**Background**

Fire brigades have to get water into burning warehouses, tunnels and tank farms that a crew cannot enter. They need a tracked firefighting robot: a radio-controlled, battery-driven crawler that drags its own hose in, carries a water monitor and sends back live video.

**Goals**

- Deliver 80 L/s at 1.0 MPa. All water-bearing parts withstand 1.4 MPa.
- Aim the jet remotely from 35° to 85° above level, and 8° to each side without moving the tracks. Change remotely between jet and fog.
- Stand still at full flow on dry concrete (grip 0.7) at every aim, and on wet ground (grip 0.4) with at least 30 L/s.
- Drag 40 m of charged 80 mm hose over level concrete at 5 km/h.
- Run for 30 minutes at rated drive power.
- Cool its own upper side with water from the hose.
- Keep control and video at 400 m in the open.
- Stop and hold when power fails or the emergency stop is pressed. A dead robot can be towed out backwards, with 1.6 kN on each of two towing points.

**Constraints**

- Width 850 mm over everything, length 1,550 mm, height 1,000 mm to the antenna tip. Ground clearance under the hull at least 150 mm.
- Mass 300 kg.
- 48 V supply, 4 kW of drive power, IP54.
- One hose, on a size 80 claw coupling to GB 12514 with a G3 thread.
- 120 robots a year, at a works cost under €20,000 each.
- The maker is a sheet-metal, welding and machining shop. Tooling must pay for itself within a year. Its tumbler takes pieces up to 300 mm long; edges of larger panels are finished by hand.

## Design

**What the jet does to the robot**

At 1.0 MPa water leaves at √(2 × 10⁶ / 1000) = 44.7 m/s. At 80 kg/s the reaction is 3.6 kN, more than the robot weighs. With the nozzle 30° above level, 5° under the lowest aim asked, it pushes 3.1 kN backwards and 1.8 kN down. The tracks then need a grip of 3.12 / (2.94 + 1.8) = 0.66 at 300 kg. This load sets the place of the monitor, the brakes and the lowest aim.

The other case is the hose. Forty metres hold about 220 kg, which drags with 1.3 kN at a friction of 0.6. Rolling resistance adds some 0.3 kN.

**Choices that shape the layout**

| Question | Option | Result |
|---|---|---|
| Where does the monitor go? | Amidships on the roof, pitch axis 0.75 m up | Full traverse, but the jet tips with 3.1 × 0.75 = 2.3 kN m. Weight and jet hold (2.94 + 1.8) × 0.445 = 2.1 kN m, so the nose lifts; at 35° it only just stays down, and the robot tips over when the jet points sideways. |
| | Sunk in the nose, axis 0.38 m up | **Chosen.** 1.2 kN m tips and 3.1 kN m holds. Traverse falls to ±10°; the tracks do the rest. |
| How is the sprocket driven? | Gearbox on its axis, 136 mm up | The case, 62 in radius, hangs out under the hull, 74 mm above ground. |
| | Gearbox higher up, with a chain | **Chosen.** The gearbox axis lies 262 mm up, inside the hull. |
| How is flow cut for wet ground? | Motorised DN80 valve | Can be changed during a run, but adds a valve, a drive and a cable. |
| | Spacer rings under the nozzle's baffle | **Chosen for cost.** Three bought spacer rings, set before the run. |
| What is the hull made of? | Aluminium | Saves about 36 of an estimated 55 kg, but softens sooner near fire and costs more. |
| | Mild steel | **Chosen**, at the price of mass. |

**Holding and driving the tracks**

Each side has a 2 kW, 6.4 N m motor, a 20:1 gearbox and a 15:21 chain, so 28:1 in all. At 93 % efficiency that gives 167 N m. The nine-tooth sprocket on a 72 mm pitch has an effective radius of 103 mm, so both tracks pull 3.2 kN. At 4,150 motor rpm the robot runs at 1.6 m/s. There, 2 kW leaves only 4.6 N m, or 2.3 kN of pull, still above the hose's 1.6 kN.

Against the jet each track must hold 3.1 × 0.103 / 2 = 160 N m. The motor's 8 N m spring brake gives 8 × 28 = 224 N m. A latching hand release frees it for towing.

The duplex chain pulls 167 / 0.053 = 3.1 kN and breaks at 44.5 kN. The sprocket shaft runs in two 6207 bearings, one on each side of the sprocket. Gearbox and motor take 330 of the hull's 446 mm inside width, so two sets cannot lie in line. One gearbox stands upright and the other leans, which puts the motor axes 130 mm apart.

**Keeping the track on uneven ground**

Sprocket and front wheel lie on the ground run and are unsprung. Between them, two bell cranks a side share one pivot and one spring, which halves the number of springs and dampers. The spring has a rate of 28 N/mm and is fitted 40 mm short, so it presses with 1.1 kN. Through levers of 84 and 145 mm each crank carries 0.65 kN on two road wheels. Rubber-sleeved posts stop the arms.

**Aiming against 3.6 kN**

The nozzle's axis crosses both the slew and the pitch axis, so the jet asks for no holding torque. It does tilt the slew bearings, with up to 3.6 × 0.207 = 0.75 kN m. Water pressure pushes the spigot down with 1.4 × 5,675 mm² = 7.9 kN. A back-to-back pair of angular-contact bearings is there for both; its static rating under the two together must be checked before release.

At the pitch joint water leaves a ported spindle between two O-rings of equal size, so pressure gives the head no end thrust. Bush friction is about 0.15 × 3.6 kN × 42 mm = 23 N m, and the nozzle's weight adds about 10.

A 4 N m gear motor on a 70:1 worm, at an assumed efficiency of 27 %, gives 75 N m at 9°/s. The lead angle of 4.6° locks itself, so neither axis needs a brake. Both axes use the same motor, worm, sector and housing.

**From 80 L/s to fog**

With three spacer rings under it, a baffle ahead of the throat leaves a ring gap of 1,880 mm². At 44.7 m/s and a coefficient of 0.95 that passes 80 L/s. Moving one, two or three rings from under the baffle to its screw head gives 58, 37 or 16 L/s. Each robot is delivered with two moved, at 37 L/s. A sleeve pushed by a 500 N actuator shapes the jet; drawn back 30 mm, it uncovers the gap for fog. Two flat-fan heads behind the nozzle wet deck, housing and camera.

**What 120 a year pays for**

| Pieces | Material | Process and what it asks |
|---|---|---|
| Hull, deck, lid, fenders | S235, 2.5 to 4 mm | Laser, fold, weld; straight bends, long edges brushed |
| Side frames | S355, 8 mm plate | Laser, turned posts, weld; seats for the bearing housings bored after welding |
| Shafts and axles | 42CrMo4 | Turned from bar |
| Wheels, chain case plates, worm housings | 6061-T6 | Turned or milled from stock; case plates laser-cut first |
| Pivots, worms | Stainless 420 | Turned, hardened, ground |
| Worm sectors, head bushes | Phosphor bronze | Hobbed; turned |
| Water way | Stainless 304 | Turned ends welded to bought DN80 elbows |
| Nozzle | 6061-T6, 304 stem | Turned and milled |
| Tyres | Natural rubber | Simple two-part mould, spread over 1,200 a year |

Tracks, chains, gear motors, bearings, actuator, battery, drivers, radio and camera are bought.

**Dry bay, wet bay and wiring**

A splash wall parts the open nose from the electrics. Five monitor cables pass it in glands, and those that hang free wear heat sleeves. The 48 V, 60 Ah battery feeds a 125 A breaker, a contactor and a 60 A fuse for each driver, through 25 and 16 mm² wire. The emergency stop drops the contactor; the drivers lose power and the brakes close. Short 6 mm hoses feed spray heads and gauge.

**Building and servicing it**

1. Weld the hull and both side frames, and bolt them together.
2. Lower in the gear motors; fit shafts, inner wheels and bogies.
3. Slide each track on with its sprocket, then fit chain case, outer wheels and side plate.
4. Build and pressure-test the monitor on its plate, and lower it in.
5. Fit battery and electronics, then deck, lid, fenders and inlet.

A hatch under the control housing reaches fuses, contactor and board. The battery charges in place.

**Check against the brief**

| Target | Verdict |
|---|---|
| 80 L/s at 1.0 MPa | Gap sized for it with all three rings under the baffle and 1.0 MPa at the nozzle; the loss in four elbows and the spindle's port must first be worked out, then the flow tested |
| 1.4 MPa | Pipe hoop stress 14 MPa; the pitch spindle, cut about two fifths away at its port, is weaker and still needs its sum; joints to be tested |
| Aim | Height met: 30° to 90°. Sideways met up to a 40° aim and **missed above it**: the slew axis leans 12° forward, so its ±10° turns the jet 8.6° at the lowest aim and less higher up, with none left at 78°. Before release the slew axis must stand upright, which turns the jet the full ±10° at every aim. The model does not have this yet: room must first be found under the deck, which falls 31 mm across the 148 mm seal flange, and in the notch |
| Jet to fog | Travel met; pattern to be tested |
| Hold on dry concrete | Met: grip 0.66 at 300 kg, 0.61 at the estimated mass |
| Hold on wet ground | Met: 37 L/s needs 0.38 at 300 kg, 0.35 at the estimated mass |
| Hose at 5 km/h | Met by calculation; drag to be tested |
| 30 minutes | Met with a new battery: 60 Ah / 98 A = 37 minutes. 30 minutes take 49 Ah, so it must be replaced once it holds less than 82 % |
| Self-cooling, 400 m radio, IP54 | To be tested |
| Stop and hold | Met: 224 against 160 N m, or about 180 on one track with the nozzle slewed to its end, 190 once the slew axis stands upright |
| Towing | M12 eyes fitted; rear wall to be tested |
| Width | 850 mm as drawn, with nothing to spare for tolerance, so not yet assured: fenders and chain cover screws must come in by as much as the welded hull and fenders can vary |
| Length, height | Met: 1,391 mm at the lowest aim; 869 mm |
| Clearance | Met under the hull: 167 mm below the drain valves. At the sprockets, frame plates and chain cases reach down to about 71 mm |
| Hose coupling | Met: size 80 claw coupling on a G3 thread |
| Tooling | Tyre mould and drilling jigs; not costed, and still to be set against a year's savings |
| 48 V, 4 kW | Met: two 2 kW motors on a 48 V battery |
| Mass | **Missed:** estimated at 338 kg. An aluminium hull would still leave 302 kg and softens sooner near fire, so the buyer must agree to the heavier robot before release |
| €20,000 | Not costed, so open until parts and hours are priced; shared aiming drives, flow rings, steel sheet and bought units serve it |

I accept these weak spots. The jet cannot aim below 30°. The battery comes out only with the deck off. Sprocket and front wheel take ground shocks unsprung.

One I do not leave to the crew: flow cannot be changed at the nozzle during a run, yet the jet wets its own ground, and at a grip of 0.4 the tracks hold 1.9 of the 3.1 kN that 80 L/s pushes back, so at full flow the robot can slide back onto people behind it. Every robot therefore leaves the works with its rings set to 37 L/s, which holds on wet ground, and the manual allows more only while the ground behind the robot is kept clear of people.

design.py (build123d, millimetres) builds the pieces and their assembly, and ends with product, the parts list, where each made piece names the folder of its shop programs. Its other words: bodies: what moves as one, the first standing still; joins: how the copies of a body hold; joints: a tree, each at 0 in the pose drawn; stops: copies that meet at the end of a range; loops: pins that close a linkage; couples: gears, screws, belts and cables; rolls: how it runs on the floor; springs: their two ends; order: each copy with the way it comes from, and how far; show: about six seconds of the product at work; along: threaded on before the wire is fixed; yearly: how many are made in a year; spec: the ratings, loads, sizes and flows of such a product; drives: what moves each axis; tools: tool points with their payload; harnesses: wires and cables with their ends, holds and runs, cut to length; tolerances: datums, sizes and fits that matter, by piece. Part 1 of 5:

FILE: design.py
"""Tracked firefighting robot: a 48 V crawler with a water monitor sunk into its nose. The nose points to -y."""
import math
from collections import defaultdict
from contextlib import contextmanager

from build123d import *


# Hull and skin. Pairs are (y, z), but (x, y) for the notch and the bilge drains, and (x, z) for the lid's rear screws.
WIDTH = 850
HULL_X, HULL_T, SKIN_T, SKIRT_GAP = 227, 4, 2.5, 1.5
EDGE_BREAK = 0.25  # on the cut edges of the large panels
SEAL_T, SEAL_FREE, GASKET_T, GASKET_FREE = 2.7, 4, 0.85, 1  # squeezed and free
INSIDE_X, SKIRT_X, FENDER_T = HULL_X - HULL_T, HULL_X + SKIRT_GAP, 3
CLEARANCE, FRONT_Y, REAR_Y = 170, -595, 488
FLOOR_Z = CLEARANCE + HULL_T
BELLY = [(FRONT_Y, 372), (FRONT_Y, 350), (-440, CLEARANCE), (405, CLEARANCE), (REAR_Y, 270), (REAR_Y, 461.3)]  # lower corners
KNEE = (-75, 535)
NOSE_SLOPE, ROOF_SLOPE, LID_SLOPE = 12, 2, 21.5
INLET_TO_KNEE, INLET_TO_NOSE, ROOF_L = 228, 355, 350
LID_LAP, LAP_SLOPE, LAP_X = 25, 8, HULL_X + 0.5  # the deck's lap under the lid is a gutter that runs out over the hull's sides
LIP_RAIL_W, LIP_RAIL_Z = 18, 356
DECK_FLANGE, LID_FLANGE, FENDER_FLANGE, SCREW_DROP = 30, 26, 42, 19
NOTCH, NOTCH_R = [(-155, -360), (-155, -102), (100, -102), (116, -360)], 104
DECK_HOLE, DECK_SCREW, LID_SCREW, LID_SCREW_DROP = 156, 285, 110, 15
CORNER_SCREW = (475, 402)
LID_REAR_SCREWS = [(x, 446) for x in (-140, 140)]
FENDER = [(-649, 382), (-641, 415), (60, 564), (611, 328), (617, 294)]
FENDER_BOLTS = [(-540, 417), (-375, 452), (-110, 508.5), (200, 478), (465, 365)]
SPLASH_Y = -135
TUBE, TUBE_WALL, TUBES = 40, 2, [(-290, 194), (380, 194), (200, 450)]
LEDGE_W, LEDGE_H, LEDGE_L, LEDGE_PITCH, LEDGE_X = 30, 20, 160, 60, 205
TOW_X, TOW_Z = 198, 294
CONDUIT_HOLE, CONDUIT_D, CONDUIT_THREAD, LINK_CABLE_D = (327, 477), 21, 25, 6
BILGE_DRAINS, BILGE_DRAIN_D = [(-150, 330), (150, 190)], 12

# Control housing, inside sizes, on the roof
HOUSE_T, HOUSE_X, HOUSE_HALF, HOUSE_TOP_HALF, HOUSE_FOOT = 2, 23, 109, 83, 20
HOUSE_FRONT, HOUSE_REAR, HOUSE_SHOULDER, HOUSE_H = 27, 338, 138, 168
HOUSE_TOP, HOUSE_KINK, HOUSE_REAR_H, WELD_GAP = (55, 236), 230, 124, 0.2
HOUSE_FRONT_SCREWS = [(x, HOUSE_FRONT - 13) for x in (-100, 100)]
HOUSE_SIDE_SCREWS = [(HOUSE_HALF + 13, y) for y in (140, 255)]
HOUSE_SCREWS = HOUSE_FRONT_SCREWS + [(way * x, y) for x, y in HOUSE_SIDE_SCREWS for way in (-1, 1)]
HATCH, HATCH_Y, COAMING_H = (194, 286), (HOUSE_FRONT + HOUSE_REAR) / 2, 12  # the housing covers the way to fuses, contactor and board
GUARD_Z, GUARD_D, GUARD_L, GUARD_FLANGE, GUARD_PCD = 68, 36, 36, 60, 50
GUARD_VENTS, GUARD_VENT_D = [(angle, z) for angle in (-130, -90, -50) for z in (15, 26)], 7
CAMERA_AT, CAMERA_TILT, CAMERA_PIVOT, CAMERA_FOOT_W, CAMERA_FOOT_T, CAMERA_FOOT_SCREWS = (-175, 48), 5, 22, 34, 3, [(0, -15), (0, 15)]
BEACON_AT, BEACON_D, BEACON_PCD, BEACON_WAIST, BEACON_H = (-172, 217), 94, 60, 80, 172
WHIP_AT, ROD_LEAN = (-18, 212), 23
RADIO_AT, RADIO_SIZE, RADIO_SCREWS = (245, 54), (170, 80, 50), [(-45, -25), (-5, 25)]
RADIO_PORTS = {"link": (67, 18, 12), "camera": (70, -20, 8), "beacon": (42, -22, 8), "whip": (30, 28, 6), "rod": (-69, 30, 6)}
GAUGE_AT, GAUGE_D, GAUGE_FLANGE, GAUGE_PCD = (149, -96), 64, 94, 84

# Running gear. u is measured outward from the middle of a track.
TRACK_X, TRACK_W, TRACK_LINKS, BELT_T, CLEAT_H, CORD = 323, 180, 38, 20, 20, 7.1
LUG_U, LUG_W, LUG_H = 30, 15, 24
SPROCKET, SPROCKET_R, SPROCKET_TEETH, SPROCKET_T = (506, 136), 96, 9, 28
ROLLER, ROLLER_R = (54, 400), 42
IDLER, FRONT_WHEEL, WHEEL_R = (-499, 272), (-384, 120), 80
WHEEL_U, WHEEL_W, WHEEL_HOLES, WHEEL_HOLE_D, WHEEL_PCD, WHEEL_DISH, WHEEL_CHAMFER = 46.5, 28, 6, 36, 102, (30, 72, 3), 1.5
AXLE_D, AXLE_START, AXLE_END, AXLE_SOCKET, SLIP, PRESS = 20, -91, 93.5, (8, 7), 0.02, 0.02
BEARINGS = {"3204": (20, 47, 20.6), "3205": (25, 52, 20.6), "6204": (20, 47, 14), "6206": (30, 62, 16), "6207": (35, 72, 17), "6002": (15, 32, 9),
            "71817": (85, 110, 13)}
BORE_CLIPS = {"3204": (49.5, 40.7, 1.75), "3205": (55, 45.6, 2)}  # DIN 472: groove, inside, thickness
SEATS = {size: round(outside - PRESS, 2) for size, (_, outside, _) in BEARINGS.items()}  # N7 bores
BEARING_U = WHEEL_U + 3
NUT_U = BEARING_U + BEARINGS["3204"][2]
SPACER_D, SPACER_FOOT, SPACER_FOOT_T = 27, 40, 6  # the foot bridges the fork's slot: 65 MPa with the nut at 100 N m
FRAME_T = 8
WALL_U = HULL_X - TRACK_X
FRAME_U = WALL_U + FRAME_T
FRAME_SCREWS = [(-322, 240), (-215, 225), (-112, 215), (-105, 320), (20, 320), (148, 225), (148, 335), (428, 225)]
FORK_STUB, FORK_STUB_D, FORK_PCD = (-264, 220), 50, 36
FORK_U, FORK_NECK_D, FORK_NECK_R, TENSION_LUG_H = 31, 34, 3, 40  # the leading road wheel rises between the fork's plates, into the stub's neck
SLIDE_L, SLIDE_W, TENSION_TRAVEL, TENSION_LUG_Y, TENSION_LUG_T, SPANNER_ROOM = 40, 2 * FORK_U - 0.3, 30, IDLER[0] + 62, 20, 28
PIVOT, PIVOT_D = (15, 221.5), 25
PIVOT_PILOT, PIVOT_FLANGE, PIVOT_FLANGE_T, PIVOT_PCD, BUSH_PLAY = 30, 64, 9, 50, 0.1
ARM_ANGLE, ARM_LOWER, ARM_UPPER, ARM_W, ARM_T, ARM_SWING, ARM_DROOP = 37, 182, 139, 40, 8, 15, 12
ARM_NEAR_U, ARM_FAR_U, BUSH_FLANGE = 39, 49, 2
ROCKER_HALF, ROCKER_DROP, ROCKER_STOP, ROCKER_T, ROCKER_U, PIN_D = 64, 24, 24, 6, 31, 16
ROAD_R, ROAD_W, TYRE_T = 48, 56, 6
CARRIER, CARRIER_STUB_D = (230, 323), 28  # a fifth road wheel carries the upper run over the chain case
POST_D, POST_TAP, STOP_D, SOCKET_T = 25, 22, 33, 6
STOP_REACH = (ARM_W + STOP_D) / 2 / math.sin(math.radians(ARM_ANGLE - (ARM_SWING + ARM_DROOP) / 2))
STOP_RISE = math.radians(ARM_SWING - ARM_DROOP) / 2
STOP_POSTS = [(PIVOT[0] + way * STOP_REACH * math.cos(STOP_RISE), PIVOT[1] + STOP_REACH * math.sin(STOP_RISE)) for way in (1, -1)]
PLATE_POSTS = [(176, 273), (189, 223)]
DAMPER_L = 2 * ARM_UPPER * math.cos(math.radians(ARM_ANGLE))
DAMPER_EYE, SPRING_SEAT, ROD_SEAT, SPRING_D, SPRING_WIRE, SPRING_COILS, SPRING_FREE = 20, 17, 22, 72, 9, 9.5, 223
SPRING_PILOT, SPRING_PILOT_L, SPRING_SEAT_T, DAMPER_THREAD = 52, 6, 6, (11, 45)  # the damper's thread and its rod's seat centre the spring
SPRING_L = DAMPER_L - SPRING_SEAT - ROD_SEAT
SIDE_PLATE_U = 68

# Track drive: 20:1 gearbox and a 15:21 duplex chain, which pulls 3.1 kN at the rated torque and breaks at 44.5
CHAIN_PITCH, CHAIN_ROLLER, CHAIN_PLATE, CHAIN_ROWS, TOOTH_W, CHAIN_LINKS, CHAIN_TEETH = 15.875, 10.16, 14.7, 16.6, 9, 50, (21, 15)  # ISO 606 10B-2
CASE_L, CASE_ANGLE, CASE_R, CASE_U, CASE_T, COVER_DEPTH, COVER_T, COVER_HOLE = 251.3, 150, 65, 31, 20, 44, 2, 46
CASE_POSTS, POST_PILOT, LUG_ROOM = [(x, y) for x in (135, 178) for y in (-24, 42)], (20, 4), 9
JOCKEY, JOCKEY_D, JOCKEY_W, JOCKEY_FLANGE, JOCKEY_SLOT, JOCKEY_SLOT_W = (92, 47), 28, 37, 2, (22, 48), 10.5  # the slot takes up 2 % of wear
JOCKEY_SHANK, JOCKEY_THREAD, JOCKEY_END, JOCKEY_SOCKET, JOCKEY_GROOVE_W, THRUST_T = 36, 18, 43, (6, 5), 1.1, 1  # groove to DIN 471
NEEDLE_BORE, NEEDLE_CUP, NEEDLE_L, NEEDLE_D, NEEDLES = 16, 22, 16, 2, 22  # two HK1616-2RS bear 19 kN, and the roller 1.3 to 2.8 at the rated torque
COVER_SCREWS = [(96, 0), (190, 0), (155, -24), (155, 28)]
EXTERNAL_CIRCLIP_T = 1  # the jockey's circlip, DIN 471 16 x 1: ring thickness
EXTERNAL_CIRCLIP_LUG = 3.7  # height of the lugs, across the ring
EXTERNAL_CIRCLIP_B = 2.2  # ring's width opposite the gap
EXTERNAL_CIRCLIP_HOLE = 1.7  # plier holes
EXTERNAL_CIRCLIP_WIDE = 3.4  # width of a lug, along the ring
EXTERNAL_CIRCLIP_GROOVE = 15.2  # groove diameter
EXTERNAL_CIRCLIP_GAP = 3.3  # gap between the lugs, fitted
BRIDGE_T, BRIDGE_FEET = 4, [(112, -14), (172, -5)]
SHAFT_BAR, JACK_BAR, SHAFT_D, SPROCKET_BORE, JACK_END_D, HUB_L = 45, 40, 35, 40, 30, 36
HUB_U = CASE_U + BEARINGS["6207"][2]
SHAFT_END_U, CHAIN_U = HUB_U + HUB_L - 0.5, HUB_U + HUB_L - (CHAIN_ROWS + TOOTH_W) / 2
# DIN 6885 B keys: width, height, length, depth in the shaft, shaft diameter, u of the middle, number round the shaft
KEYS = {"Sprocket key": (12, 8, 28, 5, SPROCKET_BORE, 0, 2), "Large wheel key": (10, 8, 32, 5, SHAFT_D, HUB_U + HUB_L / 2, 2),
        "Small wheel key": (8, 7, 32, 4, JACK_END_D, HUB_U + HUB_L / 2, 2), "Gearbox key": (10, 8, 63, 5, SHAFT_D, WALL_U - 55, 1),
        "Worm key": (3, 3, 14, 1.8, 8, 12.5, 1)}
KEYWAY = 3.3
SEAT_D, SEAT_PILOT, SEAT_PCD, SEAT_FLANGE, END_PLAY, PILOT_PLAY = 110, 50, 94, 17, 0.4, 0.05
JOCKEY_CLIP_Z = JOCKEY_FLANGE + JOCKEY_W + END_PLAY + THRUST_T
GEARBOX_T, GEARBOX_REACH, GEARBOX_PCD, GEARBOX_SPIGOT, GEARBOX_PILOT, GEARBOX_LEAN = 100, 130, 104, 80, 6, {-1: 30, 1: 90}
MOTOR_W, MOTOR_L, MOTOR_BOLTS, MOTOR_FLANGE = 110, 230, 92, 14

# Monitor. Heights are from the nose deck, about the inlet's axis.
PIPE_D, PIPE_WALL, SHORT_R, LONG_R, BORE = 88.9, 4, 76.2, 114.3, 72  # DN80 butt-weld elbows
FLANGE_D, FLANGE_PCD, FLANGE_Z, RAISED_FACE, FLANGE_T, ELBOW_SEAT = 148, 125, 14, 3, 13, 3
INLET_TURN, INLET_BORE, INLET_HUB, NIPPLE_L, G3, G3_PITCH = 34, 78, (102, 4), 36, 87.88, 2.309  # ISO 228 G3
INLET_PILOT, INLET_STUD, WEEP_D, WEEP_Z, WEEP_ANGLE = 6, (16, 40), 3, -7, -60
SWIVEL_D, O_GROOVE, CLIP_GROOVE, FACE_SEAL, SHIM_T = 85, 4.15, (81.5, 3.15), (94, 2.3), 0.5
BASE_Z, BASE_T, BASE_Y, BASE_PCD, SLEW_PILOT, SLEW_FLANGE = -40, 10, 27, 164, 124, 184
SLEW_BEARING_Z, SLEW_TOP, SLEW_SECTOR_Z, SPIGOT_END, TAP_Z = -36, -1, -69, -106, -90
PITCH_AXIS = (-202, -70)
SLEW_ANGLE, SLEW_RANGE, PITCH_ANGLE, PITCH_RANGE, SLEEVE_RANGE = -4, 10, 41, (30, 90), (-30, 10)
OVERRUN, STOP_PIN_R, STOP_PIN_D, STOP_NOTCH, HORN_R, HORN_T = 0.3, 57, 8, 12, 9, 6  # the hard stops lie OVERRUN past each range
RISER = Vector(0, PITCH_AXIS[0], PITCH_AXIS[1] - SPIGOT_END + SHORT_R)
RISER_L = RISER.length - 2 * SHORT_R
DRAIN_ANGLE, BOSS_D, BOSS_L, BOSS_SEAT = 78, 20, 14, 3.5
HEAD_R, HEAD_HALF, HEAD_FACE, HEAD_FACE_HALF, HEAD_NECK = 58, 56, 62, 45, 18
HEAD_BUSH, HEAD_BUSH_L, HEAD_SEAL_W, HEAD_GROOVE, SECTOR_PILOT = 91, 12, 4.8, (40.5, 43.5, 1.5), 2
SECTOR_PILOT_D = HEAD_BUSH + 0.2
BUSH_ENDS = {-1: HEAD_HALF, 1: HEAD_HALF + SECTOR_PILOT}  # the left bush stands proud, and centres the sector
SPINDLE_D, SPINDLE_WAIST, SPINDLE_FLANGE, SPINDLE_FACE, SPINDLE_FLOOR, SPINDLE_WINDOW, SPINDLE_SILL = SWIVEL_D - 0.08, 82.5, 124, 77, -22, 68, 9
MOUNT_R, MOUNT_ANGLES, MOUNT_DOWELS, MOUNT_T, DOWEL_D = 55, (-103, -79, 53, 77), (-91, 65), 14, 5
MOUNT_MIDDLE = sum(MOUNT_ANGLES) / len(MOUNT_ANGLES)
BARREL_D, BARREL_END, BARREL_FLANGE_T, BARREL_PCD, BARREL_RING, THROAT, THROAT_START = 90, 232, 7, 102, (84.6, 196), 62, 156
SPIDER_D, SPIDER_W, SPIDER_T, STEM_D, STEM_END, STEM_TAP = 78, 8, 14, 16, 221, 20
BAFFLE_D, BAFFLE_TOP = 68, 240
# Three rings under the baffle leave a gap of 1880 mm2, for 80 L/s at 1 MPa. Each one moved to the bolt's head closes it: 58, 37 and 16 L/s.
BAFFLE_RIM, BAFFLE_SOCKET, FLOW_RINGS, FLOW_RING_T = 4.5, 16, 3, 3
RINGS_MOVED = 2  # as delivered: 37 L/s, which the tracks hold on wet ground
BAFFLE_SEAT = STEM_END + FLOW_RINGS * FLOW_RING_T
SLEEVE_START, SLEEVE_STEP, MOUTH, SLEEVE_D, MOUTH_D = 106, 200, 264, 110, 124
ROD_AT, ROD_D, SLEEVE_LUG_Z, SLEEVE_LUG_T, SLEEVE_LUG_R = (-79, 26), 20, 232, 20, 19
ACTUATOR_Z, ACTUATOR_END, ACTUATOR_MOTOR, ACTUATOR_PIN = 50, 162, -39, (44, 38)
MODULE, WHEEL_TEETH, WORM_D, WORM_HALF, WORM_TIP, WORM_BORE_L, BACKLASH = 2, 70, 25, 16, 1.5, 21, 0.15
WORM_KEYWAY, WORM_KEYWAY_L = 5.4, 16
LEAD_ANGLE = math.degrees(math.asin(MODULE / WORM_D))
WORM_LEAD = math.pi * MODULE / math.cos(math.radians(LEAD_ANGLE))
SECTOR_R = WHEEL_TEETH * WORM_LEAD / 2 / math.pi
SECTOR_LEAD = 2 * math.pi * SECTOR_R / math.tan(math.radians(LEAD_ANGLE))
WORM_CENTRE, HOB_R, SECTOR_THROAT = SECTOR_R + WORM_D / 2, WORM_D / 2 + 0.5, 0.5
SECTOR_T, SECTOR_BORE, SECTOR_HALF, SECTOR_PCD, SECTOR_TURN, PITCH_WORM_ANGLE = 14, 89, 46.5, 104, {"slew": -28, "pitch": 23}, -17
SECTOR_BOLT = 45 - NOSE_SLOPE - PITCH_ANGLE - PITCH_WORM_ANGLE - SECTOR_TURN["pitch"]
SLEW_BOLT = SECTOR_BOLT + SECTOR_TURN["slew"] - SLEW_ANGLE
MOTOR_HAND = {"slew": 1, "pitch": -1}
WINDOW_TURN = 180 - NOSE_SLOPE - PITCH_WORM_ANGLE - sum(PITCH_RANGE) / 2  # the spindle's port faces the middle of the pitch range
BRACKET_W, BRACKET_HALF, BRACKET_CHEEK, BRACKET_LIP, BRACKET_SLOT, END_SCREWS, END_T = 44, 50, 9, 19.5, SECTOR_T + 2, 36, 4
BRACKET_BACK, BRACKET_BASE, BRACKET_ROW, BRACKET_SCREWS, BRACKET_DOWELS = 35, 10, 28, (-40, 0, 40), (-22, 22)
DOWEL_ZONE = 0.02  # position tolerance of the worm housings' dowel holes
GEAR_MOTOR_L, GEAR_MOTOR_PCD, SENSOR_AT, SENSOR_L, EAR_H = 131, 35, (24, 30), 40, 26
R14, R14_PITCH = 13.16, 1.337  # ISO 7 R1/4
MANIFOLD_X, MANIFOLD_Y, MANIFOLD_W, MANIFOLD_H, MANIFOLD_SCREWS, TONGUE_W = (-40, 30), -108, 30, 20, [(-32, 9), (0, 9)], 50
GALLERY_Y, GALLERY_D, PORT_DEPTH, SPRAY_X, SPRAY_LEAN = -5, 6, 8.5, 20, 30

# Electrics
BATTERY_SIZE, BATTERY_Y, PAD_T, PAD_FREE = (360, 270, 145), 20, 3, 4
BATTERY_STUDS, BATTERY_STUD_Z, CHARGE_PORT_X = (-52, 35), 90, 90
DRIVER_SOCKET, CONVERTER_SOCKET, PRECHARGER_SOCKET, PROBE_SOCKET, MOTOR_SIGNAL_X = (28, -36, 54), (-50, 20, 22), (-34, 0, 28), (-91, 0, 22), 30
BATTERY_Z = FLOOR_Z + SKIN_T + PAD_T
STRAP_W, STRAP_T, LINER_T = 40, 4, 1
STRAP_Z = BATTERY_Z + BATTERY_SIZE[2] + LINER_T
MOUNTS = [(x, BATTERY_Y + y) for x in (-20, 70) for y in (-LEDGE_PITCH, LEDGE_PITCH)]
BUMPERS = [(x, BATTERY_Y + y) for x in (-160, 160) for y in (-LEDGE_PITCH, LEDGE_PITCH)]
MOUNT_H, MOUNT_TAP, PANEL_T, PANEL = 20, 7, 5, (-211, -115, 211, 160)
PANEL_Z = STRAP_Z + STRAP_T + MOUNT_H + PANEL_T
# Each unit on the panel: its middle, and one of its two screws from there
UNITS = {"Traction driver": ([(-144, 100), (144, 100)], (58, 30)), "Contactor": ([(25, 5)], (34, 0)), "Fuse box": ([(35, 120)], (18, -28)),
         "Minus bar": ([(-52, 115)], (13, 30)), "Converter": ([(150, -55)], (50, 0)), "Precharger": ([(160, 16)], (35, 16))}
FOOT_T = 4
SHELF, SHELF_T, SHELF_SCREWS = (20, 182, 120, 330), 4, [(x, TUBES[2][0]) for x in (30, 110)]
RIVET_NUT_D, RIVET_NUT_L = 7, 12
SHELF_Z, BREAKER_AT = TUBES[2][1] + TUBE / 2 + SHELF_T, (70, 295)
FEET = {**UNITS, "Main breaker": ([BREAKER_AT], (35, 22))}
BOARD_AT, BOARD_SIZE, BOARD_T, BOARD_LIFT, SOCKET_PEG_Y = (-125, -5), (170, 90), 1.6, 10, -40.3
BOARD_HOLES = [(x, y) for x in (-80, 0, 80) for y in (-20, 40)]
GLAND_Z, GLANDS = 371, {"slew": (-192, 6.5), "sleeve": (-159, 4), "pitch": (-125, 6.5), "pitch home": (-91, 4), "slew home": (-58, 4)}
TIE_MOUNT_H, TIES = 7, {"left Hall": -190, "radio": -110, "control": -10, "phases": 144, "right Hall": 190}
BATTERY_TIE_X = 42
PANEL_TIES = {"front": (-12, 60, 0), "side": (-29, -21, 0), "24 V": (25, -85, 90)}
KEY_SWITCH_AT, STOP_AT, CHARGE_AT, SWITCH_HOLE, STOP_DEPTH = (-153, 115), (-50, 412), (50, 412), 22.3, 47

THREAD = {3: (0.5, 2.5), 4: (0.7, 3.3), 5: (0.8, 4.2), 6: (1, 5), 8: (1.25, 6.8), 10: (1.5, 8.5), 12: (1.75, 10.2), R14: (R14_PITCH, 11.8), 16: (2, 14)}  # pitch, tap drill

# The three planes of the deck, and the monitor's links
ROOF = Pos(0, *KNEE) * Rot(ROOF_SLOPE, 0, 0)
NOSE = Pos(0, *KNEE) * Rot(NOSE_SLOPE, 0, 0) * Pos(0, -INLET_TO_KNEE, 0)
LID = ROOF * Pos(0, ROOF_L, 0) * Rot(-ROOF_SLOPE - LID_SLOPE, 0, 0)
LAP = LID * Rot(-LAP_SLOPE, 0, 0)
LID_L = (REAR_Y - LID.position.Y) / math.cos(math.radians(LID_SLOPE))
SLEW = NOSE * Rot(0, 0, SLEW_ANGLE)
NOZZLE = SLEW * Pos(0, *PITCH_AXIS) * Rot(90 - NOSE_SLOPE - PITCH_ANGLE, 0, 0)

X, Y, Z = Vector(1, 0, 0), Vector(0, 1, 0), Vector(0, 0, 1)
CUT = Mode.SUBTRACT
STANDING = (Align.CENTER, Align.CENTER, Align.MIN)


# ---------------------------------------------------------------- features

def polar(r, angle, about=(0, 0)):
    return about[0] + r * math.cos(math.radians(angle)), about[1] + r * math.sin(math.radians(angle))


JACK = polar(CASE_L, CASE_ANGLE, SPROCKET)


def spot(frame, x=0, y=0, z=0):
    return (frame * Pos(x, y, z)).position


def aim(frame, way=Z):
    return spot(frame, *way) - frame.position


def facing(origin, z, x=None):
    return Plane(origin=origin, x_dir=x, z_dir=z).location


def spin(*corners):
    """Revolves a half section of (radius, z) about z."""
    with BuildSketch(Plane.XZ) as half:
        Polygon(*corners, align=None)
    revolve(half.sketch, Axis.Z)


def turned(start, outside, inside=(), edge=0.5):
    """A stepped round body from z = start; each step is (diameter, z at its end). Outer corners are chamfered."""
    def stairs(steps):
        starts = [start, *(z for _, z in steps)]
        return [Vector(d / 2, z) for (d, end), begin in zip(steps, starts) for z in (begin, end)]
    ring = stairs(outside) + stairs(inside or [(0, outside[-1][1])])[::-1]
    corners = []
    for a, b, c in zip(ring[-1:] + ring, ring, ring[1:] + ring[:1]):
        if edge and b.X and (b - a).cross(c - b).Z > 0 and min((b - a).length, (c - b).length) > 2.4 * edge:
            corners += [b + (a - b).normalized() * edge, b + (c - b).normalized() * edge]
        else:
            corners.append(b)
    spin(*corners)


def groove(d0, d1, z, width):
    with BuildSketch(Plane.XY.offset(z)) as band:
        Circle(d1 / 2)
        Circle(d0 / 2, mode=CUT)
    extrude(band.sketch, amount=width, mode=CUT)


def tapped(d, depth):
    """A blind tapped hole down from each current location, drilled three pitches deeper than its thread."""
    pitch, drill = THREAD[d]
    deep = depth + 3 * pitch
    with BuildPart(mode=Mode.PRIVATE) as hole:
        spin((0, 0), (d / 2, 0), (d / 2, -depth), (drill / 2, -depth), (drill / 2, -deep), (0, -deep - 0.3 * drill))
    add(hole.part, mode=CUT)


def holes(d, *places):
    """Round holes in the current sketch."""
    with Locations(*places):
        Circle(d / 2, mode=CUT)


def bolt_circle(pcd, count, first=0, about=(0, 0)):
    return [polar(pcd / 2, first + k * 360 / count, about) for k in range(count)]


def block(x0, x1, y0, y1, z0, z1, mode=Mode.ADD):
    with Locations((x0, y0, z0)):
        Box(x1 - x0, y1 - y0, z1 - z0, align=Align.MIN, mode=mode)


def peg(d, length, origin=(0, 0, 0), way=Z, mode=Mode.ADD):
    with Locations(facing(origin, way)):
        Cylinder(d / 2, length, align=STANDING, mode=mode)


def wrap(*discs):
    """The line that a belt takes round discs (centre, radius), listed anticlockwise. A disc of negative radius presses on it from outside."""
    turns = []
    for (a, ra), (b, rb) in zip(discs, discs[1:] + discs[:1]):
        turns.append(math.degrees(math.atan2(b[1] - a[1], b[0] - a[0]) - math.acos((ra - rb) / math.dist(a, b))))
    edges = []
    for k, ((a, ra), (b, rb)) in enumerate(zip(discs, discs[1:] + discs[:1])):
        on, off = turns[k - 1], turns[k]
        edges += [Edge.make_three_point_arc(polar(ra, on, a), polar(ra, on + (off - on) % math.copysign(360, ra) / 2, a), polar(ra, off, a)),
                  Edge.make_line(polar(ra, off, a), polar(rb, off, b))]
    return Wire(edges)


def web(*discs, mode=Mode.ADD):
    """The area inside wrap(), in the current sketch."""
    add(Face(wrap(*discs)), mode=mode)


def folded(t, toward, *facets):
    """Sheet metal with an inner bend radius of t. The facets are corner lists on one skin, and the metal lies toward that side
    of the first. Each further facet is a flange, bent from an earlier one along its own first edge."""
    whole = [Face(Wire.make_polygon(corners)) for corners in facets]
    faces, bends = list(whole), []
    normals = [whole[0].normal_at() * math.copysign(1, whole[0].normal_at().dot(toward))]
    for k, corners in enumerate(facets[1:], 1):
        a, b = Vector(corners[0]), Vector(corners[1])
        middle, along = (a + b) / 2, (b - a).normalized()
        j = next(i for i in range(k) if whole[i].distance_to(middle) < 0.001)
        back, leg = [(way - along * way.dot(along)).normalized() for way in (whole[j].center() - middle, whole[k].center() - middle)]
        angle, axis = (-back).get_angle(leg), leg.cross(back)
        normals.append(normals[j].rotate(Axis((0, 0, 0), axis), angle))
        radius = -t if normals[j].dot(leg) < 0 else 2 * t
        setback = abs(radius) * math.tan(math.radians(angle / 2))
        for i, way in ((j, back), (k, leg)):
            faces[i] = faces[i].split(Plane(middle + way * setback, z_dir=way))
        bends.append((j, k, middle, along, back, leg, setback, Axis(middle + back * setback + normals[j] * radius, axis), angle))
    solids = [Solid.extrude(face, normal * t) for face, normal in zip(faces, normals)]
    for j, k, middle, along, back, leg, setback, axis, angle in bends:
        spans = [[(Vector(v) - middle).dot(along) for v in faces[i].vertices() if abs((Vector(v) - middle).dot(way) - setback) < 0.001]
                 for i, way in ((j, back), (k, leg))]
        a, b = [middle + back * setback + along * end for end in (max(map(min, spans)), min(map(max, spans)))]
        solids.append(Solid.revolve(Face(Wire.make_polygon([a, b, b + normals[j] * t, a + normals[j] * t])), angle, axis))
    add(solids)


def break_edges(raw, t, relief=10, covered=lambda edge: False):
    """A raw panel of thickness t, with its cut edges chamfered on both skins. Screw holes, covered edges and the short ones in bend reliefs stay as cut."""
    with BuildPart() as panel:
        add(raw)
        narrow = [face for face in panel.faces() if face.area < t * face.outer_wire().length]
        cuts = [face for face in narrow if any(abs(edge.length - t) < 0.001 for edge in face.edges())]
        rim = [edge for face in cuts for edge in face.edges() if (edge.radius > 6 if edge.is_closed else edge.length > relief)]
        chamfer([edge for edge in rim if not covered(edge)], EDGE_BREAK)
    return panel.part


def strip(line, x0, x1):
    """Facets for folded(): a strip from x0 to x1 that follows a line of (y, z)."""
    return [[(x0, *a), (x1, *a), (x1, *b), (x0, *b)] for a, b in zip(line, line[1:])]


def skirt(x, a, b, depth, start=8, end=8):
    """A facet for folded(): a flange that hangs at x from the edge a-b, short of its ends by start and end."""
    a, b = Vector(x, *a), Vector(x, *b)
    along = (b - a).normalized()
    a, b, down = a + along * start, b - along * end, along.cross(X) * depth
    return [a, b, b + down, a + down]


def side_view(frame, y, z=0):
    return tuple(spot(frame, 0, y, z))[1:]


def through_sides(d, *places):
    """Holes along x, at places (y, z)."""
    with BuildSketch(Plane.YZ) as pattern:
        with Locations(*places):
            Circle(d / 2)
    extrude(pattern.sketch, amount=HULL_X + 10, both=True, mode=CUT)


# ---------------------------------------------------------------- hull and skin

def under_nose(y, drop):
    """The point at y that lies drop under the nose deck's top."""
    slope = math.radians(NOSE_SLOPE)
    return y, KNEE[1] + (y - KNEE[0]) * math.tan(slope) - drop / math.cos(slope)


def hull_rim(gap):
    """The line that runs gap under the lid, steps down round the lap and runs on under the deck, from the rear to the front."""
    drop, end, slope, lap = SKIN_T + gap, LID_LAP + gap, math.radians(LID_SLOPE), math.radians(LAP_SLOPE)
    ridge, knee = [drop * math.tan(math.radians(bend) / 2) for bend in (ROOF_SLOPE + LID_SLOPE + LAP_SLOPE, NOSE_SLOPE - ROOF_SLOPE)]
    return [side_view(LID, LID_L + gap * math.tan(slope), -gap), side_view(LAP, end, end * math.tan(lap) - gap / math.cos(lap)),
            side_view(LAP, end, -drop), side_view(LAP, ridge, -drop), side_view(ROOF, knee, -drop), under_nose(FRONT_Y, drop)]


DECK_SCREW_AT, LID_SCREW_AT = side_view(ROOF, DECK_SCREW, -SCREW_DROP), side_view(LID, LID_SCREW, -LID_SCREW_DROP)
SPLASH_TOP = under_nose(SPLASH_Y + HULL_T / 2, SKIN_T + SEAL_T)[1]


def make_hull_side(conduit, raw=False):
    with BuildPart() as side:
        with BuildSketch():
            Polygon(*BELLY[1:-1], *hull_rim(SEAL_T), align=None)
            holes(GEARBOX_SPIGOT + 2, JACK)
            holes(11, *bolt_circle(GEARBOX_PCD, 6, 0, JACK))
            holes(9, *FRAME_SCREWS)
            holes(8, *FENDER_BOLTS)
            holes(6, DECK_SCREW_AT, LID_SCREW_AT, CORNER_SCREW)
            if conduit:
                holes(CONDUIT_THREAD + 0.3, CONDUIT_HOLE)
        extrude(amount=HULL_T / 2, both=True)
    return side.part if raw else break_edges(side.part, HULL_T, covered=lambda edge: edge.is_closed)


def make_belly(raw=False):
    with BuildPart() as belly:
        folded(HULL_T, Y, *strip(BELLY, -INSIDE_X, INSIDE_X))
        with BuildSketch(Plane.XZ.offset(-REAR_Y)):
            with Locations((-TOW_X, TOW_Z), (TOW_X, TOW_Z)):
                Circle(6.5)
            with Locations(STOP_AT, CHARGE_AT):
                Circle(SWITCH_HOLE / 2)
            with Locations(*LID_REAR_SCREWS):
                Circle(3.3)
        extrude(amount=HULL_T, mode=CUT)
        with BuildSketch(Plane.XY.offset(CLEARANCE)):
            with Locations(*[(x, y) for x in (-150, 150) for y in (-390, -190)]):
                Circle(8)  # drains of the wet bay
            with Locations(*BILGE_DRAINS):
                Circle(BILGE_DRAIN_D / 2)
        extrude(amount=HULL_T, mode=CUT)
    return belly.part if raw else break_edges(belly.part, HULL_T)


def make_splash_wall():
    with BuildPart() as wall:
        with BuildSketch():
            with Locations((0, (FLOOR_Z + SPLASH_TOP) / 2)):
                Rectangle(2 * INSIDE_X, SPLASH_TOP - FLOOR_Z)
            holes(16, *[(x, GLAND_Z) for x, _ in GLANDS.values()])
        extrude(amount=-HULL_T)
    return wall.part


def make_cross_tube(screws=()):
    with BuildPart() as tube:
        with BuildSketch(Plane.YZ):
            RectangleRounded(TUBE, TUBE, 2 * TUBE_WALL)
            RectangleRounded(TUBE - 2 * TUBE_WALL, TUBE - 2 * TUBE_WALL, TUBE_WALL, mode=CUT)
        extrude(amount=INSIDE_X, both=True)
        for x, _ in screws:
            peg(RIVET_NUT_D, TUBE / 2, (x, 0, 0), mode=CUT)
    return tube.part


def make_ledge():
    with BuildPart() as ledge:
        with BuildSketch():
            Rectangle(LEDGE_W, LEDGE_L)
            holes(10, *[(LEDGE_X - INSIDE_X + LEDGE_W / 2, k * LEDGE_PITCH) for k in (-1, 1)])
        extrude(amount=LEDGE_H / 2, both=True)
    return ledge.part


def make_lip_rail():
    with BuildPart() as rail:
        block(-INSIDE_X, INSIDE_X, 0, LIP_RAIL_W, 0, HULL_T)
    return rail.part


def make_deck(raw=False):
    line = [side_view(NOSE, -INLET_TO_NOSE), KNEE, side_view(ROOF, ROOF_L)]
    edge, lap = SKIRT_X + SKIN_T, side_view(LAP, LID_LAP)
    with BuildPart() as deck:
        folded(SKIN_T, -Z, *strip(line, -edge, edge), *strip([line[-1], lap], -LAP_X, LAP_X),
               *[skirt(x, a, b, DECK_FLANGE) for x in (-edge, edge) for a, b in zip(line, line[1:])])
        with BuildSketch(Plane(NOSE)) as openings:
            Polygon(*NOTCH, align=None)
            fillet(openings.vertices().group_by(Axis.Y)[-1], NOTCH_R)
            Circle(DECK_HOLE / 2)
            with Locations(GAUGE_AT):
                Circle(GAUGE_D / 2 + 0.5)
                with PolarLocations(GAUGE_PCD / 2, 3, 90):
                    Circle(1.7)
        extrude(amount=-SKIN_T, mode=CUT)
        with BuildSketch(Plane(ROOF)):
            with Locations((HOUSE_X, 0)), Locations(*HOUSE_SCREWS):
                Circle(2.5)
            with Locations((HOUSE_X, HATCH_Y)):
                RectangleRounded(*HATCH, HOUSE_T)
            with Locations(CAMERA_AT), Locations(*CAMERA_FOOT_SCREWS):
                Circle(2.5)
            with Locations(*bolt_circle(BEACON_PCD, 3, 0, BEACON_AT)):
                Circle(2.75)
        extrude(amount=-SKIN_T, mode=CUT)
        through_sides(9, *FENDER_BOLTS[:3])
        through_sides(7, DECK_SCREW_AT)
    return deck.part if raw else break_edges(deck.part, SKIN_T)


def make_coaming():
    """Two of them are welded round the hatch, and keep out what passes the housing's gasket."""
    x, y = HATCH[0] / 2, HATCH[1] / 2
    with BuildPart() as coaming:
        folded(HOUSE_T, X, *[[(x, y, 0), (x, y, COAMING_H), (*end, COAMING_H), (*end, 0)] for end in ((x, -y - HOUSE_T), (-x, y))])
    return coaming.part


def make_rear_lid(raw=False):
    line = [side_view(LID, 1), side_view(LID, LID_L)]
    skirts = [skirt(x, *line, LID_FLANGE, 6, 4) for x in (-SKIRT_X, SKIRT_X)]
    plumb = Z * LID_FLANGE / math.cos(math.radians(LID_SLOPE))
    with BuildPart() as lid:
        folded(SKIN_T, Z, *strip(line, -SKIRT_X, SKIRT_X), *strip([line[1], (REAR_Y, line[1][1] - LID_FLANGE)], -INSIDE_X, INSIDE_X),
               *[[a, b, b - plumb, d] for a, b, _, d in skirts])
        with BuildSketch(Plane(LID)):
            with Locations(KEY_SWITCH_AT):
                Circle(SWITCH_HOLE / 2)
        extrude(amount=SKIN_T, mode=CUT)
        with BuildSketch(Plane.YZ):
            with Locations(LID_SCREW_AT):
                SlotOverall(18, 6.6, rotation=-LID_SLOPE)
        extrude(amount=SKIRT_X + SKIN_T, both=True, mode=CUT)
        for x, z in LID_REAR_SCREWS:
            peg(6.6, SKIN_T, (x, REAR_Y, z), Y, CUT)
    return lid.part if raw else break_edges(lid.part, SKIN_T)


def make_left_fender(raw=False):
    inner = SKIRT_X + SKIN_T
    facets = strip(FENDER[1:4], inner, WIDTH / 2)
    lips = [strip(line, inner + 3 * FENDER_T, WIDTH / 2)[0] for line in (FENDER[1::-1], FENDER[3:])]
    with BuildPart() as fender:
        folded(FENDER_T, -Z, *facets, *lips, skirt(inner, *FENDER[1:3], FENDER_FLANGE, 50, 20), skirt(inner, *FENDER[2:4], FENDER_FLANGE, 20, 115))
        through_sides(9, *FENDER_BOLTS)

    def beside_deck(edge):
        return abs(edge.center().X - inner - 2 * FENDER_T) < 0.01 and edge.center().Y < REAR_Y
    return fender.part if raw else break_edges(fender.part, FENDER_T, covered=beside_deck)


def make_right_fender(raw=False):
    with BuildPart() as fender:
        mirror(make_left_fender(raw), Plane.YZ)
    return fender.part


HOUSE_REAR_SHOULDER = HOUSE_SHOULDER - (HOUSE_REAR - HOUSE_KINK) * (HOUSE_H - HOUSE_REAR_H) / (HOUSE_REAR - HOUSE_TOP[1])


def make_housing_top(raw=False):
    wide, low, top = HOUSE_HALF + 1, HOUSE_HALF - WELD_GAP, HOUSE_TOP_HALF - WELD_GAP

    def facet(*rows):  # rows of (half width, y, z)
        return [(-rows[0][0], *rows[0][1:]), *rows, *[(-x, y, z) for x, y, z in rows[:0:-1]]]
    brow, crown, tail = (top, HOUSE_TOP[0], HOUSE_H), (top, HOUSE_TOP[1], HOUSE_H), (top, HOUSE_REAR, HOUSE_REAR_H)
    with BuildPart() as hood:
        folded(HOUSE_T, Z, facet(brow, crown), facet(brow, (low, HOUSE_FRONT, HOUSE_SHOULDER)),
               facet((wide, HOUSE_FRONT, HOUSE_SHOULDER), (wide, HOUSE_FRONT, 0)), facet((wide, HOUSE_FRONT, 0), (wide, HOUSE_FRONT - HOUSE_FOOT, 0)),
               facet(crown, tail), facet(tail, (wide, HOUSE_REAR, HOUSE_REAR_SHOULDER), (wide, HOUSE_REAR, 0)))
        with Locations(*HOUSE_FRONT_SCREWS):
            Hole(2.75, 2 * HOUSE_T)
        with BuildSketch(Plane.XZ.offset(-HOUSE_FRONT)):
            with Locations((0, GUARD_Z)):
                Circle(4)
                with PolarLocations(GUARD_PCD / 2, 4):
                    Circle(2)
        extrude(amount=HOUSE_T, mode=CUT)
    return hood.part if raw else break_edges(hood.part, HOUSE_T)


def make_left_housing_side(raw=False):
    front, rear, x, top = HOUSE_FRONT + WELD_GAP, HOUSE_REAR - WELD_GAP, HOUSE_HALF, HOUSE_TOP_HALF
    kink, crown = Vector(x, HOUSE_KINK, HOUSE_SHOULDER), Vector(top, HOUSE_TOP[1], HOUSE_H)
    fall = Vector(0, 1, (HOUSE_REAR_H - HOUSE_H) / (HOUSE_REAR - HOUSE_TOP[1]))
    heel = kink + fall * (rear - HOUSE_KINK)
    with BuildPart() as side:
        folded(HOUSE_T, X, [(x, front, 0), (x, rear, 0), heel, kink, (x, front, HOUSE_SHOULDER)],
               [(x, front, HOUSE_SHOULDER), kink - Y * 0.5, crown - Y * 0.5, (top, HOUSE_TOP[0] + WELD_GAP, HOUSE_H)],
               [kink + fall * 0.5, heel, crown + fall * (rear - HOUSE_TOP[1]), crown + fall * 0.5],
               [(x, front, 0), (x, rear, 0), (x + HOUSE_FOOT, rear, 0), (x + HOUSE_FOOT, front, 0)])
        with Locations(*HOUSE_SIDE_SCREWS):
            Hole(2.75, 2 * HOUSE_T)
    return side.part if raw else break_edges(side.part, HOUSE_T)


def make_right_housing_side(raw=False):
    with BuildPart() as side:
        mirror(make_left_housing_side(raw=True), Plane.YZ)
        with BuildSketch(Plane.YZ.offset(-HOUSE_HALF)):
            with Locations(RADIO_AT):
                for y, z, d in RADIO_PORTS.values():
                    with Locations((y, z)):
                        Circle(d / 2 + 0.25)
                with Locations(*RADIO_SCREWS):
                    Circle(2.75)
        extrude(amount=-HOUSE_T, mode=CUT)
    return side.part if raw else break_edges(side.part, HOUSE_T)


def make_housing_gasket():
    front, rear = HOUSE_FRONT - HOUSE_FOOT, HOUSE_REAR + HOUSE_T + 1
    with BuildPart() as gasket:
        block(-HOUSE_HALF - HOUSE_FOOT, HOUSE_HALF + HOUSE_FOOT, HOUSE_FRONT, rear, 0, GASKET_FREE)
        block(-HOUSE_HALF - 1, HOUSE_HALF + 1, front, rear, 0, GASKET_FREE)
        block(8 - HOUSE_HALF, HOUSE_HALF - 8, HOUSE_FRONT + 8, HOUSE_REAR - 8, 0, GASKET_FREE, CUT)
        with Locations(*HOUSE_SCREWS):
            Hole(2.6)
    return gasket.part


def make_radio_gasket():
    with BuildPart() as gasket:
        with BuildSketch():
            Rectangle(*RADIO_SIZE[:2])
            holes(5.2, *RADIO_SCREWS)
            for x, y, d in RADIO_PORTS.values():
                holes(d + 0.2, (x, y))
        extrude(amount=-GASKET_FREE)
    return gasket.part


def make_beacon_gasket():
    with BuildPart() as gasket:
        peg(BEACON_D - 8, GASKET_FREE)
        with PolarLocations(BEACON_PCD / 2, 3):
            Hole(2.6)
    return gasket.part


def make_probe_guard():
    with BuildPart() as guard:
        turned(0, [(GUARD_FLANGE, 4), (GUARD_D, GUARD_L)], [(24, GUARD_L - 3), (0, GUARD_L)], 1)
        with PolarLocations(GUARD_PCD / 2, 4):
            Hole(2.25)
        for angle, z in GUARD_VENTS:  # underneath, where the air gets in and the water runs out
            peg(GUARD_VENT_D, GUARD_D / 2, (0, 0, z), (*polar(1, angle), 0), CUT)
    return guard.part


def make_camera_foot():
    x, y, t, top = CAMERA_FOOT_W / 2, 22, CAMERA_FOOT_T, CAMERA_PIVOT + 9
    with BuildPart() as foot:
        folded(t, -Z, [(-x, -y, t), (x, -y, t), (x, y, t), (-x, y, t)],
               *[[(u, -y, t), (u, y, t), (u, y, 16), (u, 9, top), (u, -9, top), (u, -y, 16)] for u in (-x, x)])
        through_sides(6.6, (0, CAMERA_PIVOT))
        with Locations(*CAMERA_FOOT_SCREWS):
            Hole(2.75)
    return foot.part


# ---------------------------------------------------------------- side frames and suspension

def on_case(x, y):
    """A place on the chain case, as (y, z) of the robot."""
    return polar(y, CASE_ANGLE + 90, polar(x, CASE_ANGLE, SPROCKET))


def make_frame_plate(raw=False):
    seat = (SEAT_PILOT + PILOT_PLAY) / 2
    with BuildPart() as plate:
        with BuildSketch():
            web(((-325, 200), 20), ((JACK[0], 200), 20), (JACK, CASE_R - 2), (ROLLER, 26), ((-325, 275), 20))
            web((JACK, CASE_R - 1), (SPROCKET, CASE_R - 1))
            web(((-55, 275), 12), ((-15, 275), 12), ((-15, 345), 12), ((-55, 335), 12), mode=CUT)
            web(((60, 270), 12), ((110, 270), 12), ((110, 340), 12), ((60, 350), 12), mode=CUT)
            holes(GEARBOX_SPIGOT + PILOT_PLAY, JACK)
            holes(60, (-168, 272))
            holes(11, *bolt_circle(GEARBOX_PCD, 6, 0, JACK))
            holes(8, *FRAME_SCREWS, *bolt_circle(SEAT_PCD, 4, 0, SPROCKET), *bolt_circle(PIVOT_PCD, 4, 45, PIVOT))
            holes(PIVOT_PILOT + PILOT_PLAY, PIVOT)
            holes(30.2, FORK_STUB)
            holes(AXLE_D + 0.2, CARRIER)
            holes(26.2, ROLLER)
            holes(14.2, *STOP_POSTS, *PLATE_POSTS, *[on_case(*p) for p in CASE_POSTS])
        extrude(amount=FRAME_T / 2, both=True)
        with Locations((*SPROCKET, FRAME_T / 2)):
            CounterSinkHole(seat, seat + EDGE_BREAK, counter_sink_angle=90)
    return plate.part if raw else break_edges(plate.part, FRAME_T, covered=lambda edge: edge.is_closed)


PIVOT_END = ARM_FAR_U + ARM_T + BUSH_FLANGE + 0.4


def make_pivot_stub(stock=0):
    with BuildPart() as stub:
        turned(WALL_U + 1, [(PIVOT_PILOT + stock, FRAME_U), (PIVOT_FLANGE, FRAME_U + PIVOT_FLANGE_T), (PIVOT_D + 10, -PIVOT_END),
                            (PIVOT_D - BUSH_PLAY + stock, PIVOT_END)])
        with PolarLocations(PIVOT_PCD / 2, 4, 45):
            Hole(4.25)
        with Locations((0, 0, PIVOT_END)):
            tapped(10, 20)
    return stub.part


CARRIER_END = (ROAD_W + END_PLAY) / 2


def make_carrier_stub():
    with BuildPart() as stub:
        turned(WALL_U + 1, [(AXLE_D, FRAME_U), (CARRIER_STUB_D, -ROAD_W / 2), (AXLE_D - SLIP, CARRIER_END)])
        with Locations((0, 0, CARRIER_END)):
            tapped(10, 20)
    return stub.part


def make_fork_stub_blank():
    with BuildPart() as blank:
        turned(WALL_U + 1, [(30, FRAME_U), (FORK_STUB_D + 4, -FORK_U - FRAME_T), (FORK_STUB_D, SIDE_PLATE_U)], [(18, SIDE_PLATE_U)])
    return blank.part

def make_fork_stub():
    with BuildPart() as stub:
        add(make_fork_stub_blank())
        groove(FORK_NECK_D, 2 * FORK_STUB_D, -FORK_U, 2 * FORK_U)
        fillet(stub.edges().filter_by(GeomType.CIRCLE).filter_by(lambda edge: math.isclose(edge.radius, FORK_NECK_D / 2)), FORK_NECK_R)
        with Locations((0, 0, SIDE_PLATE_U)), PolarLocations(FORK_PCD / 2, 4):
            tapped(5, 10)
    return stub.part


def key_socket(flats, depth, end):
    """A socket for the key that holds an axle while its nut is turned."""
    hexagon(flats, end - depth, end, CUT)
    with BuildPart(mode=Mode.PRIVATE) as pilot:
        spin((0, end), (flats / 2 - 0.1, end), (flats / 2 - 0.1, end - depth - 2), (0, end - depth - 2 - 0.3 * flats))
    add(pilot.part, mode=CUT)


def axle_end():
    """The thread's relief, and the socket."""
    groove(13, 16, NUT_U - 0.5, 4.15)
    key_socket(*AXLE_SOCKET, AXLE_END)


def make_roller_stub():
    with BuildPart() as stub:
        turned(WALL_U + 1, [(26, FRAME_U), (32, -NUT_U), (BEARINGS["3205"][0] - SLIP, NUT_U - 0.5), (16, AXLE_END)], edge=0.8)
        axle_end()
    return stub.part


def make_post(end=SIDE_PLATE_U):
    with BuildPart() as post:
        turned(WALL_U + 1, [(14, FRAME_U), (POST_D, end)])
        with Locations((0, 0, end)):
            tapped(10, POST_TAP)
    return post.part


CASE_POST_END = CASE_U + POST_PILOT[1] - 1


def make_case_post():
    with BuildPart() as post:
        add(make_post(CASE_POST_END))
        groove(POST_PILOT[0] - PILOT_PLAY, 2 * POST_D, CASE_U, POST_PILOT[1])
    return post.part


def make_post_socket():
    """Welded inside the side plate, it carries the outer end of a stop post."""
    return make_sleeve(POST_D + 14, POST_D + 0.6, SOCKET_T)


def make_fork_plate():
    ahead, behind = (IDLER[0] - TENSION_TRAVEL / 3, IDLER[1]), (IDLER[0] + 2 * TENSION_TRAVEL / 3, IDLER[1])
    heel, sill = TENSION_LUG_Y + TENSION_LUG_T, IDLER[1] - SPANNER_ROOM
    with BuildPart() as fork:
        with BuildSketch():
            web((FORK_STUB, 38), ((heel, IDLER[1]), 27), (ahead, 27), (FRONT_WHEEL, 24))
            web(((heel + 10, sill + 10), 10), ((heel + 40, sill + 10), 10), ((FORK_STUB[0], sill + 36), 10), ((heel + 10, sill + 70), 10), mode=CUT)  # room for the spanner
            web(((-335, 208), 10), ((-415, 214), 10), ((-383, 172), 10), mode=CUT)
            web((ahead, AXLE_D / 2 + 0.15), (behind, AXLE_D / 2 + 0.15), mode=CUT)
            holes(FORK_STUB_D + 0.2, FORK_STUB)
            holes(AXLE_D + 0.3, FRONT_WHEEL)
        extrude(amount=FRAME_T / 2, both=True)
    return fork.part


def make_tension_lug():
    with BuildPart() as lug:
        Box(2 * FORK_U, TENSION_LUG_H, TENSION_LUG_T)
        Hole(8)
    return lug.part


def make_slide_block():
    with BuildPart() as slide:
        Box(SLIDE_L, SLIDE_L, SLIDE_W)
        Hole(AXLE_D / 2 + 0.125)
    return slide.part


def make_front_axle():
    with BuildPart() as axle:
        turned(AXLE_START, [(16, 0.5 - NUT_U), (AXLE_D - SLIP, NUT_U - 0.5), (16, AXLE_END)], edge=0.8)
        groove(13, 16, 0.5 - NUT_U - 4.15, 4.15)
        axle_end()
    return axle.part


def make_sleeve(d, bore, length, edge=0):
    """Spacers, stop sleeves and plain bushes."""
    with BuildPart() as sleeve:
        turned(0, [(d, length)], [(bore, length)], edge)
    return sleeve.part


SPACERS = {"Fork spacer": (28, 21, SLIDE_W), "Roller spacer": (32, 26, 2 * BEARING_U),
           "Pivot spacer": (32, 26, 2 * ARM_NEAR_U - 0.8), "Damper spacer": (20, 17, ARM_NEAR_U - DAMPER_EYE / 2 - 0.2),
           "Sprocket spacer": (45, 35.2, CASE_U - SPROCKET_T / 2), "Road wheel ring": (27, 20.2, ROCKER_U - ROAD_W / 2)}


SPACER_L = BEARING_U - FORK_U - FRAME_T


def make_wheel_spacer():
    with BuildPart() as spacer:
        turned(0, [(SPACER_FOOT, SPACER_FOOT_T), (SPACER_D, SPACER_L)], [(AXLE_D + 0.2, SPACER_L)], 0.3)
    return spacer.part


def make_roller(radius=ROLLER_R, bearing="3205"):
    clip, inside, t = BORE_CLIPS[bearing]
    with BuildPart() as roller:
        turned(0, [(2 * radius, WHEEL_W)], [(BEARINGS[bearing][1] - 6, BEARING_U - WHEEL_U), (SEATS[bearing], WHEEL_W)], 1)
        groove(inside, clip, NUT_U - WHEEL_U, t + 0.1)
    return roller.part


def make_front_wheel():
    inner, outer, depth = WHEEL_DISH
    with BuildPart() as wheel:
        add(make_roller(WHEEL_R, "3204"))
        groove(2 * inner, 2 * outer, WHEEL_W - depth, depth)
        with PolarLocations(WHEEL_PCD / 2, WHEEL_HOLES):
            Hole(WHEEL_HOLE_D / 2)
        rims = wheel.edges().filter_by(GeomType.CIRCLE).filter_by(lambda edge: math.isclose(edge.radius, WHEEL_HOLE_D / 2))
        chamfer(rims.group_by(Axis.Z)[-1], WHEEL_CHAMFER)
    return wheel.part


ARM_FOOT, ARM_HEAD = polar(ARM_LOWER, -ARM_ANGLE), polar(ARM_UPPER, ARM_ANGLE)
ARM_STOP = (ARM_FOOT[0], ARM_FOOT[1] + ROCKER_STOP)
PIN_SHOULDER = -ARM_NEAR_U - 0.7


def make_arm_plate():
    with BuildPart() as arm:
        with BuildSketch():
            web(((0, 0), ARM_W / 2), (ARM_FOOT, ARM_W / 2))
            web(((0, 0), ARM_W / 2), (ARM_HEAD, ARM_W / 2))
            web((polar(105, -ARM_ANGLE), 18), (ARM_FOOT, 19), (ARM_STOP, 19))
            Circle(26)
            web((polar(80, -ARM_ANGLE), 6), (polar(148, 2 - ARM_ANGLE), 11), mode=CUT)
            web((polar(50, ARM_ANGLE), 7), (polar(108, ARM_ANGLE), 7), mode=CUT)
            holes(PIVOT_D + 3, (0, 0))
            holes(10.3, ARM_FOOT, ARM_STOP, ARM_HEAD)
        extrude(amount=ARM_T / 2, both=True)
    return arm.part


def make_rocker_plate():
    with BuildPart() as rocker:
        with BuildSketch():
            web(((0, -8), 24), ((0, 20), 22))
            for way in (-1, 1):
                web(((0, 0), 30), ((way * ROCKER_HALF, -ROCKER_DROP), 15))
            for way in (-1, 1):
                web(((way * 26, -13), 7), ((way * 45, -19), 5), mode=CUT)
                holes(10.3, (way * ROCKER_HALF, -ROCKER_DROP))
            holes(PIN_D + 4, (0, 0))
            SlotArc(Edge.make_circle(ROCKER_STOP, start_angle=90 - ARM_SWING, end_angle=90 + ARM_SWING), PIN_D + 0.4, mode=CUT)
        extrude(amount=ROCKER_T / 2, both=True)
    return rocker.part


def make_bogie_pin(stock=0):
    with BuildPart() as pin:
        turned(-ARM_FAR_U, [(21, PIN_SHOULDER), (PIN_D - BUSH_PLAY + stock, ARM_NEAR_U)])
        with Locations((0, 0, ARM_NEAR_U), facing((0, 0, -ARM_FAR_U), -Z)):
            tapped(10, 16)
    return pin.part


def make_road_wheel():
    half, seat = ROAD_W / 2, ROAD_W / 2 - BEARINGS["6204"][2]
    with BuildPart() as wheel:
        turned(-half, [(2 * (ROAD_R - TYRE_T), half)], [(SEATS["6204"], -seat), (41, seat), (SEATS["6204"], half)], 1)
    return wheel.part


def make_tyre():
    with BuildPart() as tyre:
        turned(-ROAD_W / 2, [(2 * ROAD_R, ROAD_W / 2)], [(2 * (ROAD_R - TYRE_T) + 0.1, ROAD_W / 2)], 0)
        chamfer(tyre.edges().filter_by(GeomType.CIRCLE).group_by(Edge.radius)[-1], 1.5)
    return tyre.part


def make_road_axle():
    seat = ROAD_W / 2 - BEARINGS["6204"][2]
    with BuildPart() as axle:
        turned(-ROCKER_U, [(AXLE_D - SLIP, -seat), (26, seat), (AXLE_D - SLIP, ROCKER_U)])
        with Locations((0, 0, ROCKER_U), facing((0, 0, -ROCKER_U), -Z)):
            tapped(10, 16)
    return axle.part


def make_end_cap():
    """Holds a chain wheel, or the swing arms, on the end of a shaft."""
    with BuildPart() as cap:
        spin((5.25, 0), (20.5, 0), (21, 0.5), (21, 7), (20, 8), (11.2, 8), (5.25, 2.05))
    return cap.part


def make_side_plate(raw=False):
    with BuildPart() as plate:
        with BuildSketch():
            with BuildLine():
                Polyline((-283, 115), (-243, 115), (-207, 160), (-19, 160), (3, 130), (41, 130), (60, 162), (280, 172), (290, 322), (60, 415), (-38, 415), (-404, 348))
                ThreePointArc((-404, 348), (-386, 290), (-386, 243))
                ThreePointArc((-386, 243), (-318, 202), (-283, 115))
            make_face()
            holes(2 * CASE_R + 22, JACK)
            holes(116, (44, 408))
            holes(COVER_HOLE, PIVOT)
            holes(24, (-214, 313))
            holes(18, (-130, 273), FORK_STUB)
            holes(14, (66, 251), (71, 210))
            holes(11, *PLATE_POSTS)
            holes(5.5, *bolt_circle(FORK_PCD, 4, 0, FORK_STUB))
            for y, w in ((30, 5), (7, 8), (-14, 11)):  # chevron vents
                Polygon((y, 338), (y - 9, 318), (y, 298), (y - w, 298), (y - w - 9, 318), (y - w, 338), align=None, mode=CUT)
            with Locations(Location((-270, 304), 6)):  # fishbone vent
                with Locations((-45, 0)):
                    SlotOverall(94, 4, mode=CUT)
                for y, rib in ((0, 22), (-31, 19), (-56, 16), (-78, 13)):
                    for angle in (-68, 68):
                        with Locations(polar(rib / 2, angle, (y, 0))):
                            SlotOverall(rib + 3, 4, rotation=angle, mode=CUT)
        extrude(amount=HULL_T / 2, both=True)
    return plate.part if raw else break_edges(plate.part, HULL_T, relief=0)


# ---------------------------------------------------------------- track drive

def keyseats(*keys):
    for width, _, length, depth, d, u, count in map(KEYS.get, keys):
        for way in (1, -1)[:count]:
            with BuildSketch(Plane((way * (d / 2 - depth), 0, u), x_dir=Z, z_dir=X * way)) as seat:
                SlotCenterToCenter(length, width - PRESS)
            extrude(seat.sketch, amount=SHAFT_BAR / 2, mode=CUT)


def keyed_bore(d, width, count=1):
    """A bore with its DIN 6885 keyways, in the current sketch."""
    Circle(d / 2, mode=CUT)
    with PolarLocations(0, count):
        Rectangle(d / 2 + KEYWAY, width, align=(Align.MIN, Align.CENTER), mode=CUT)


def bore_for(key):
    width, *_, d, _, count = KEYS[key]
    keyed_bore(d, width, count)
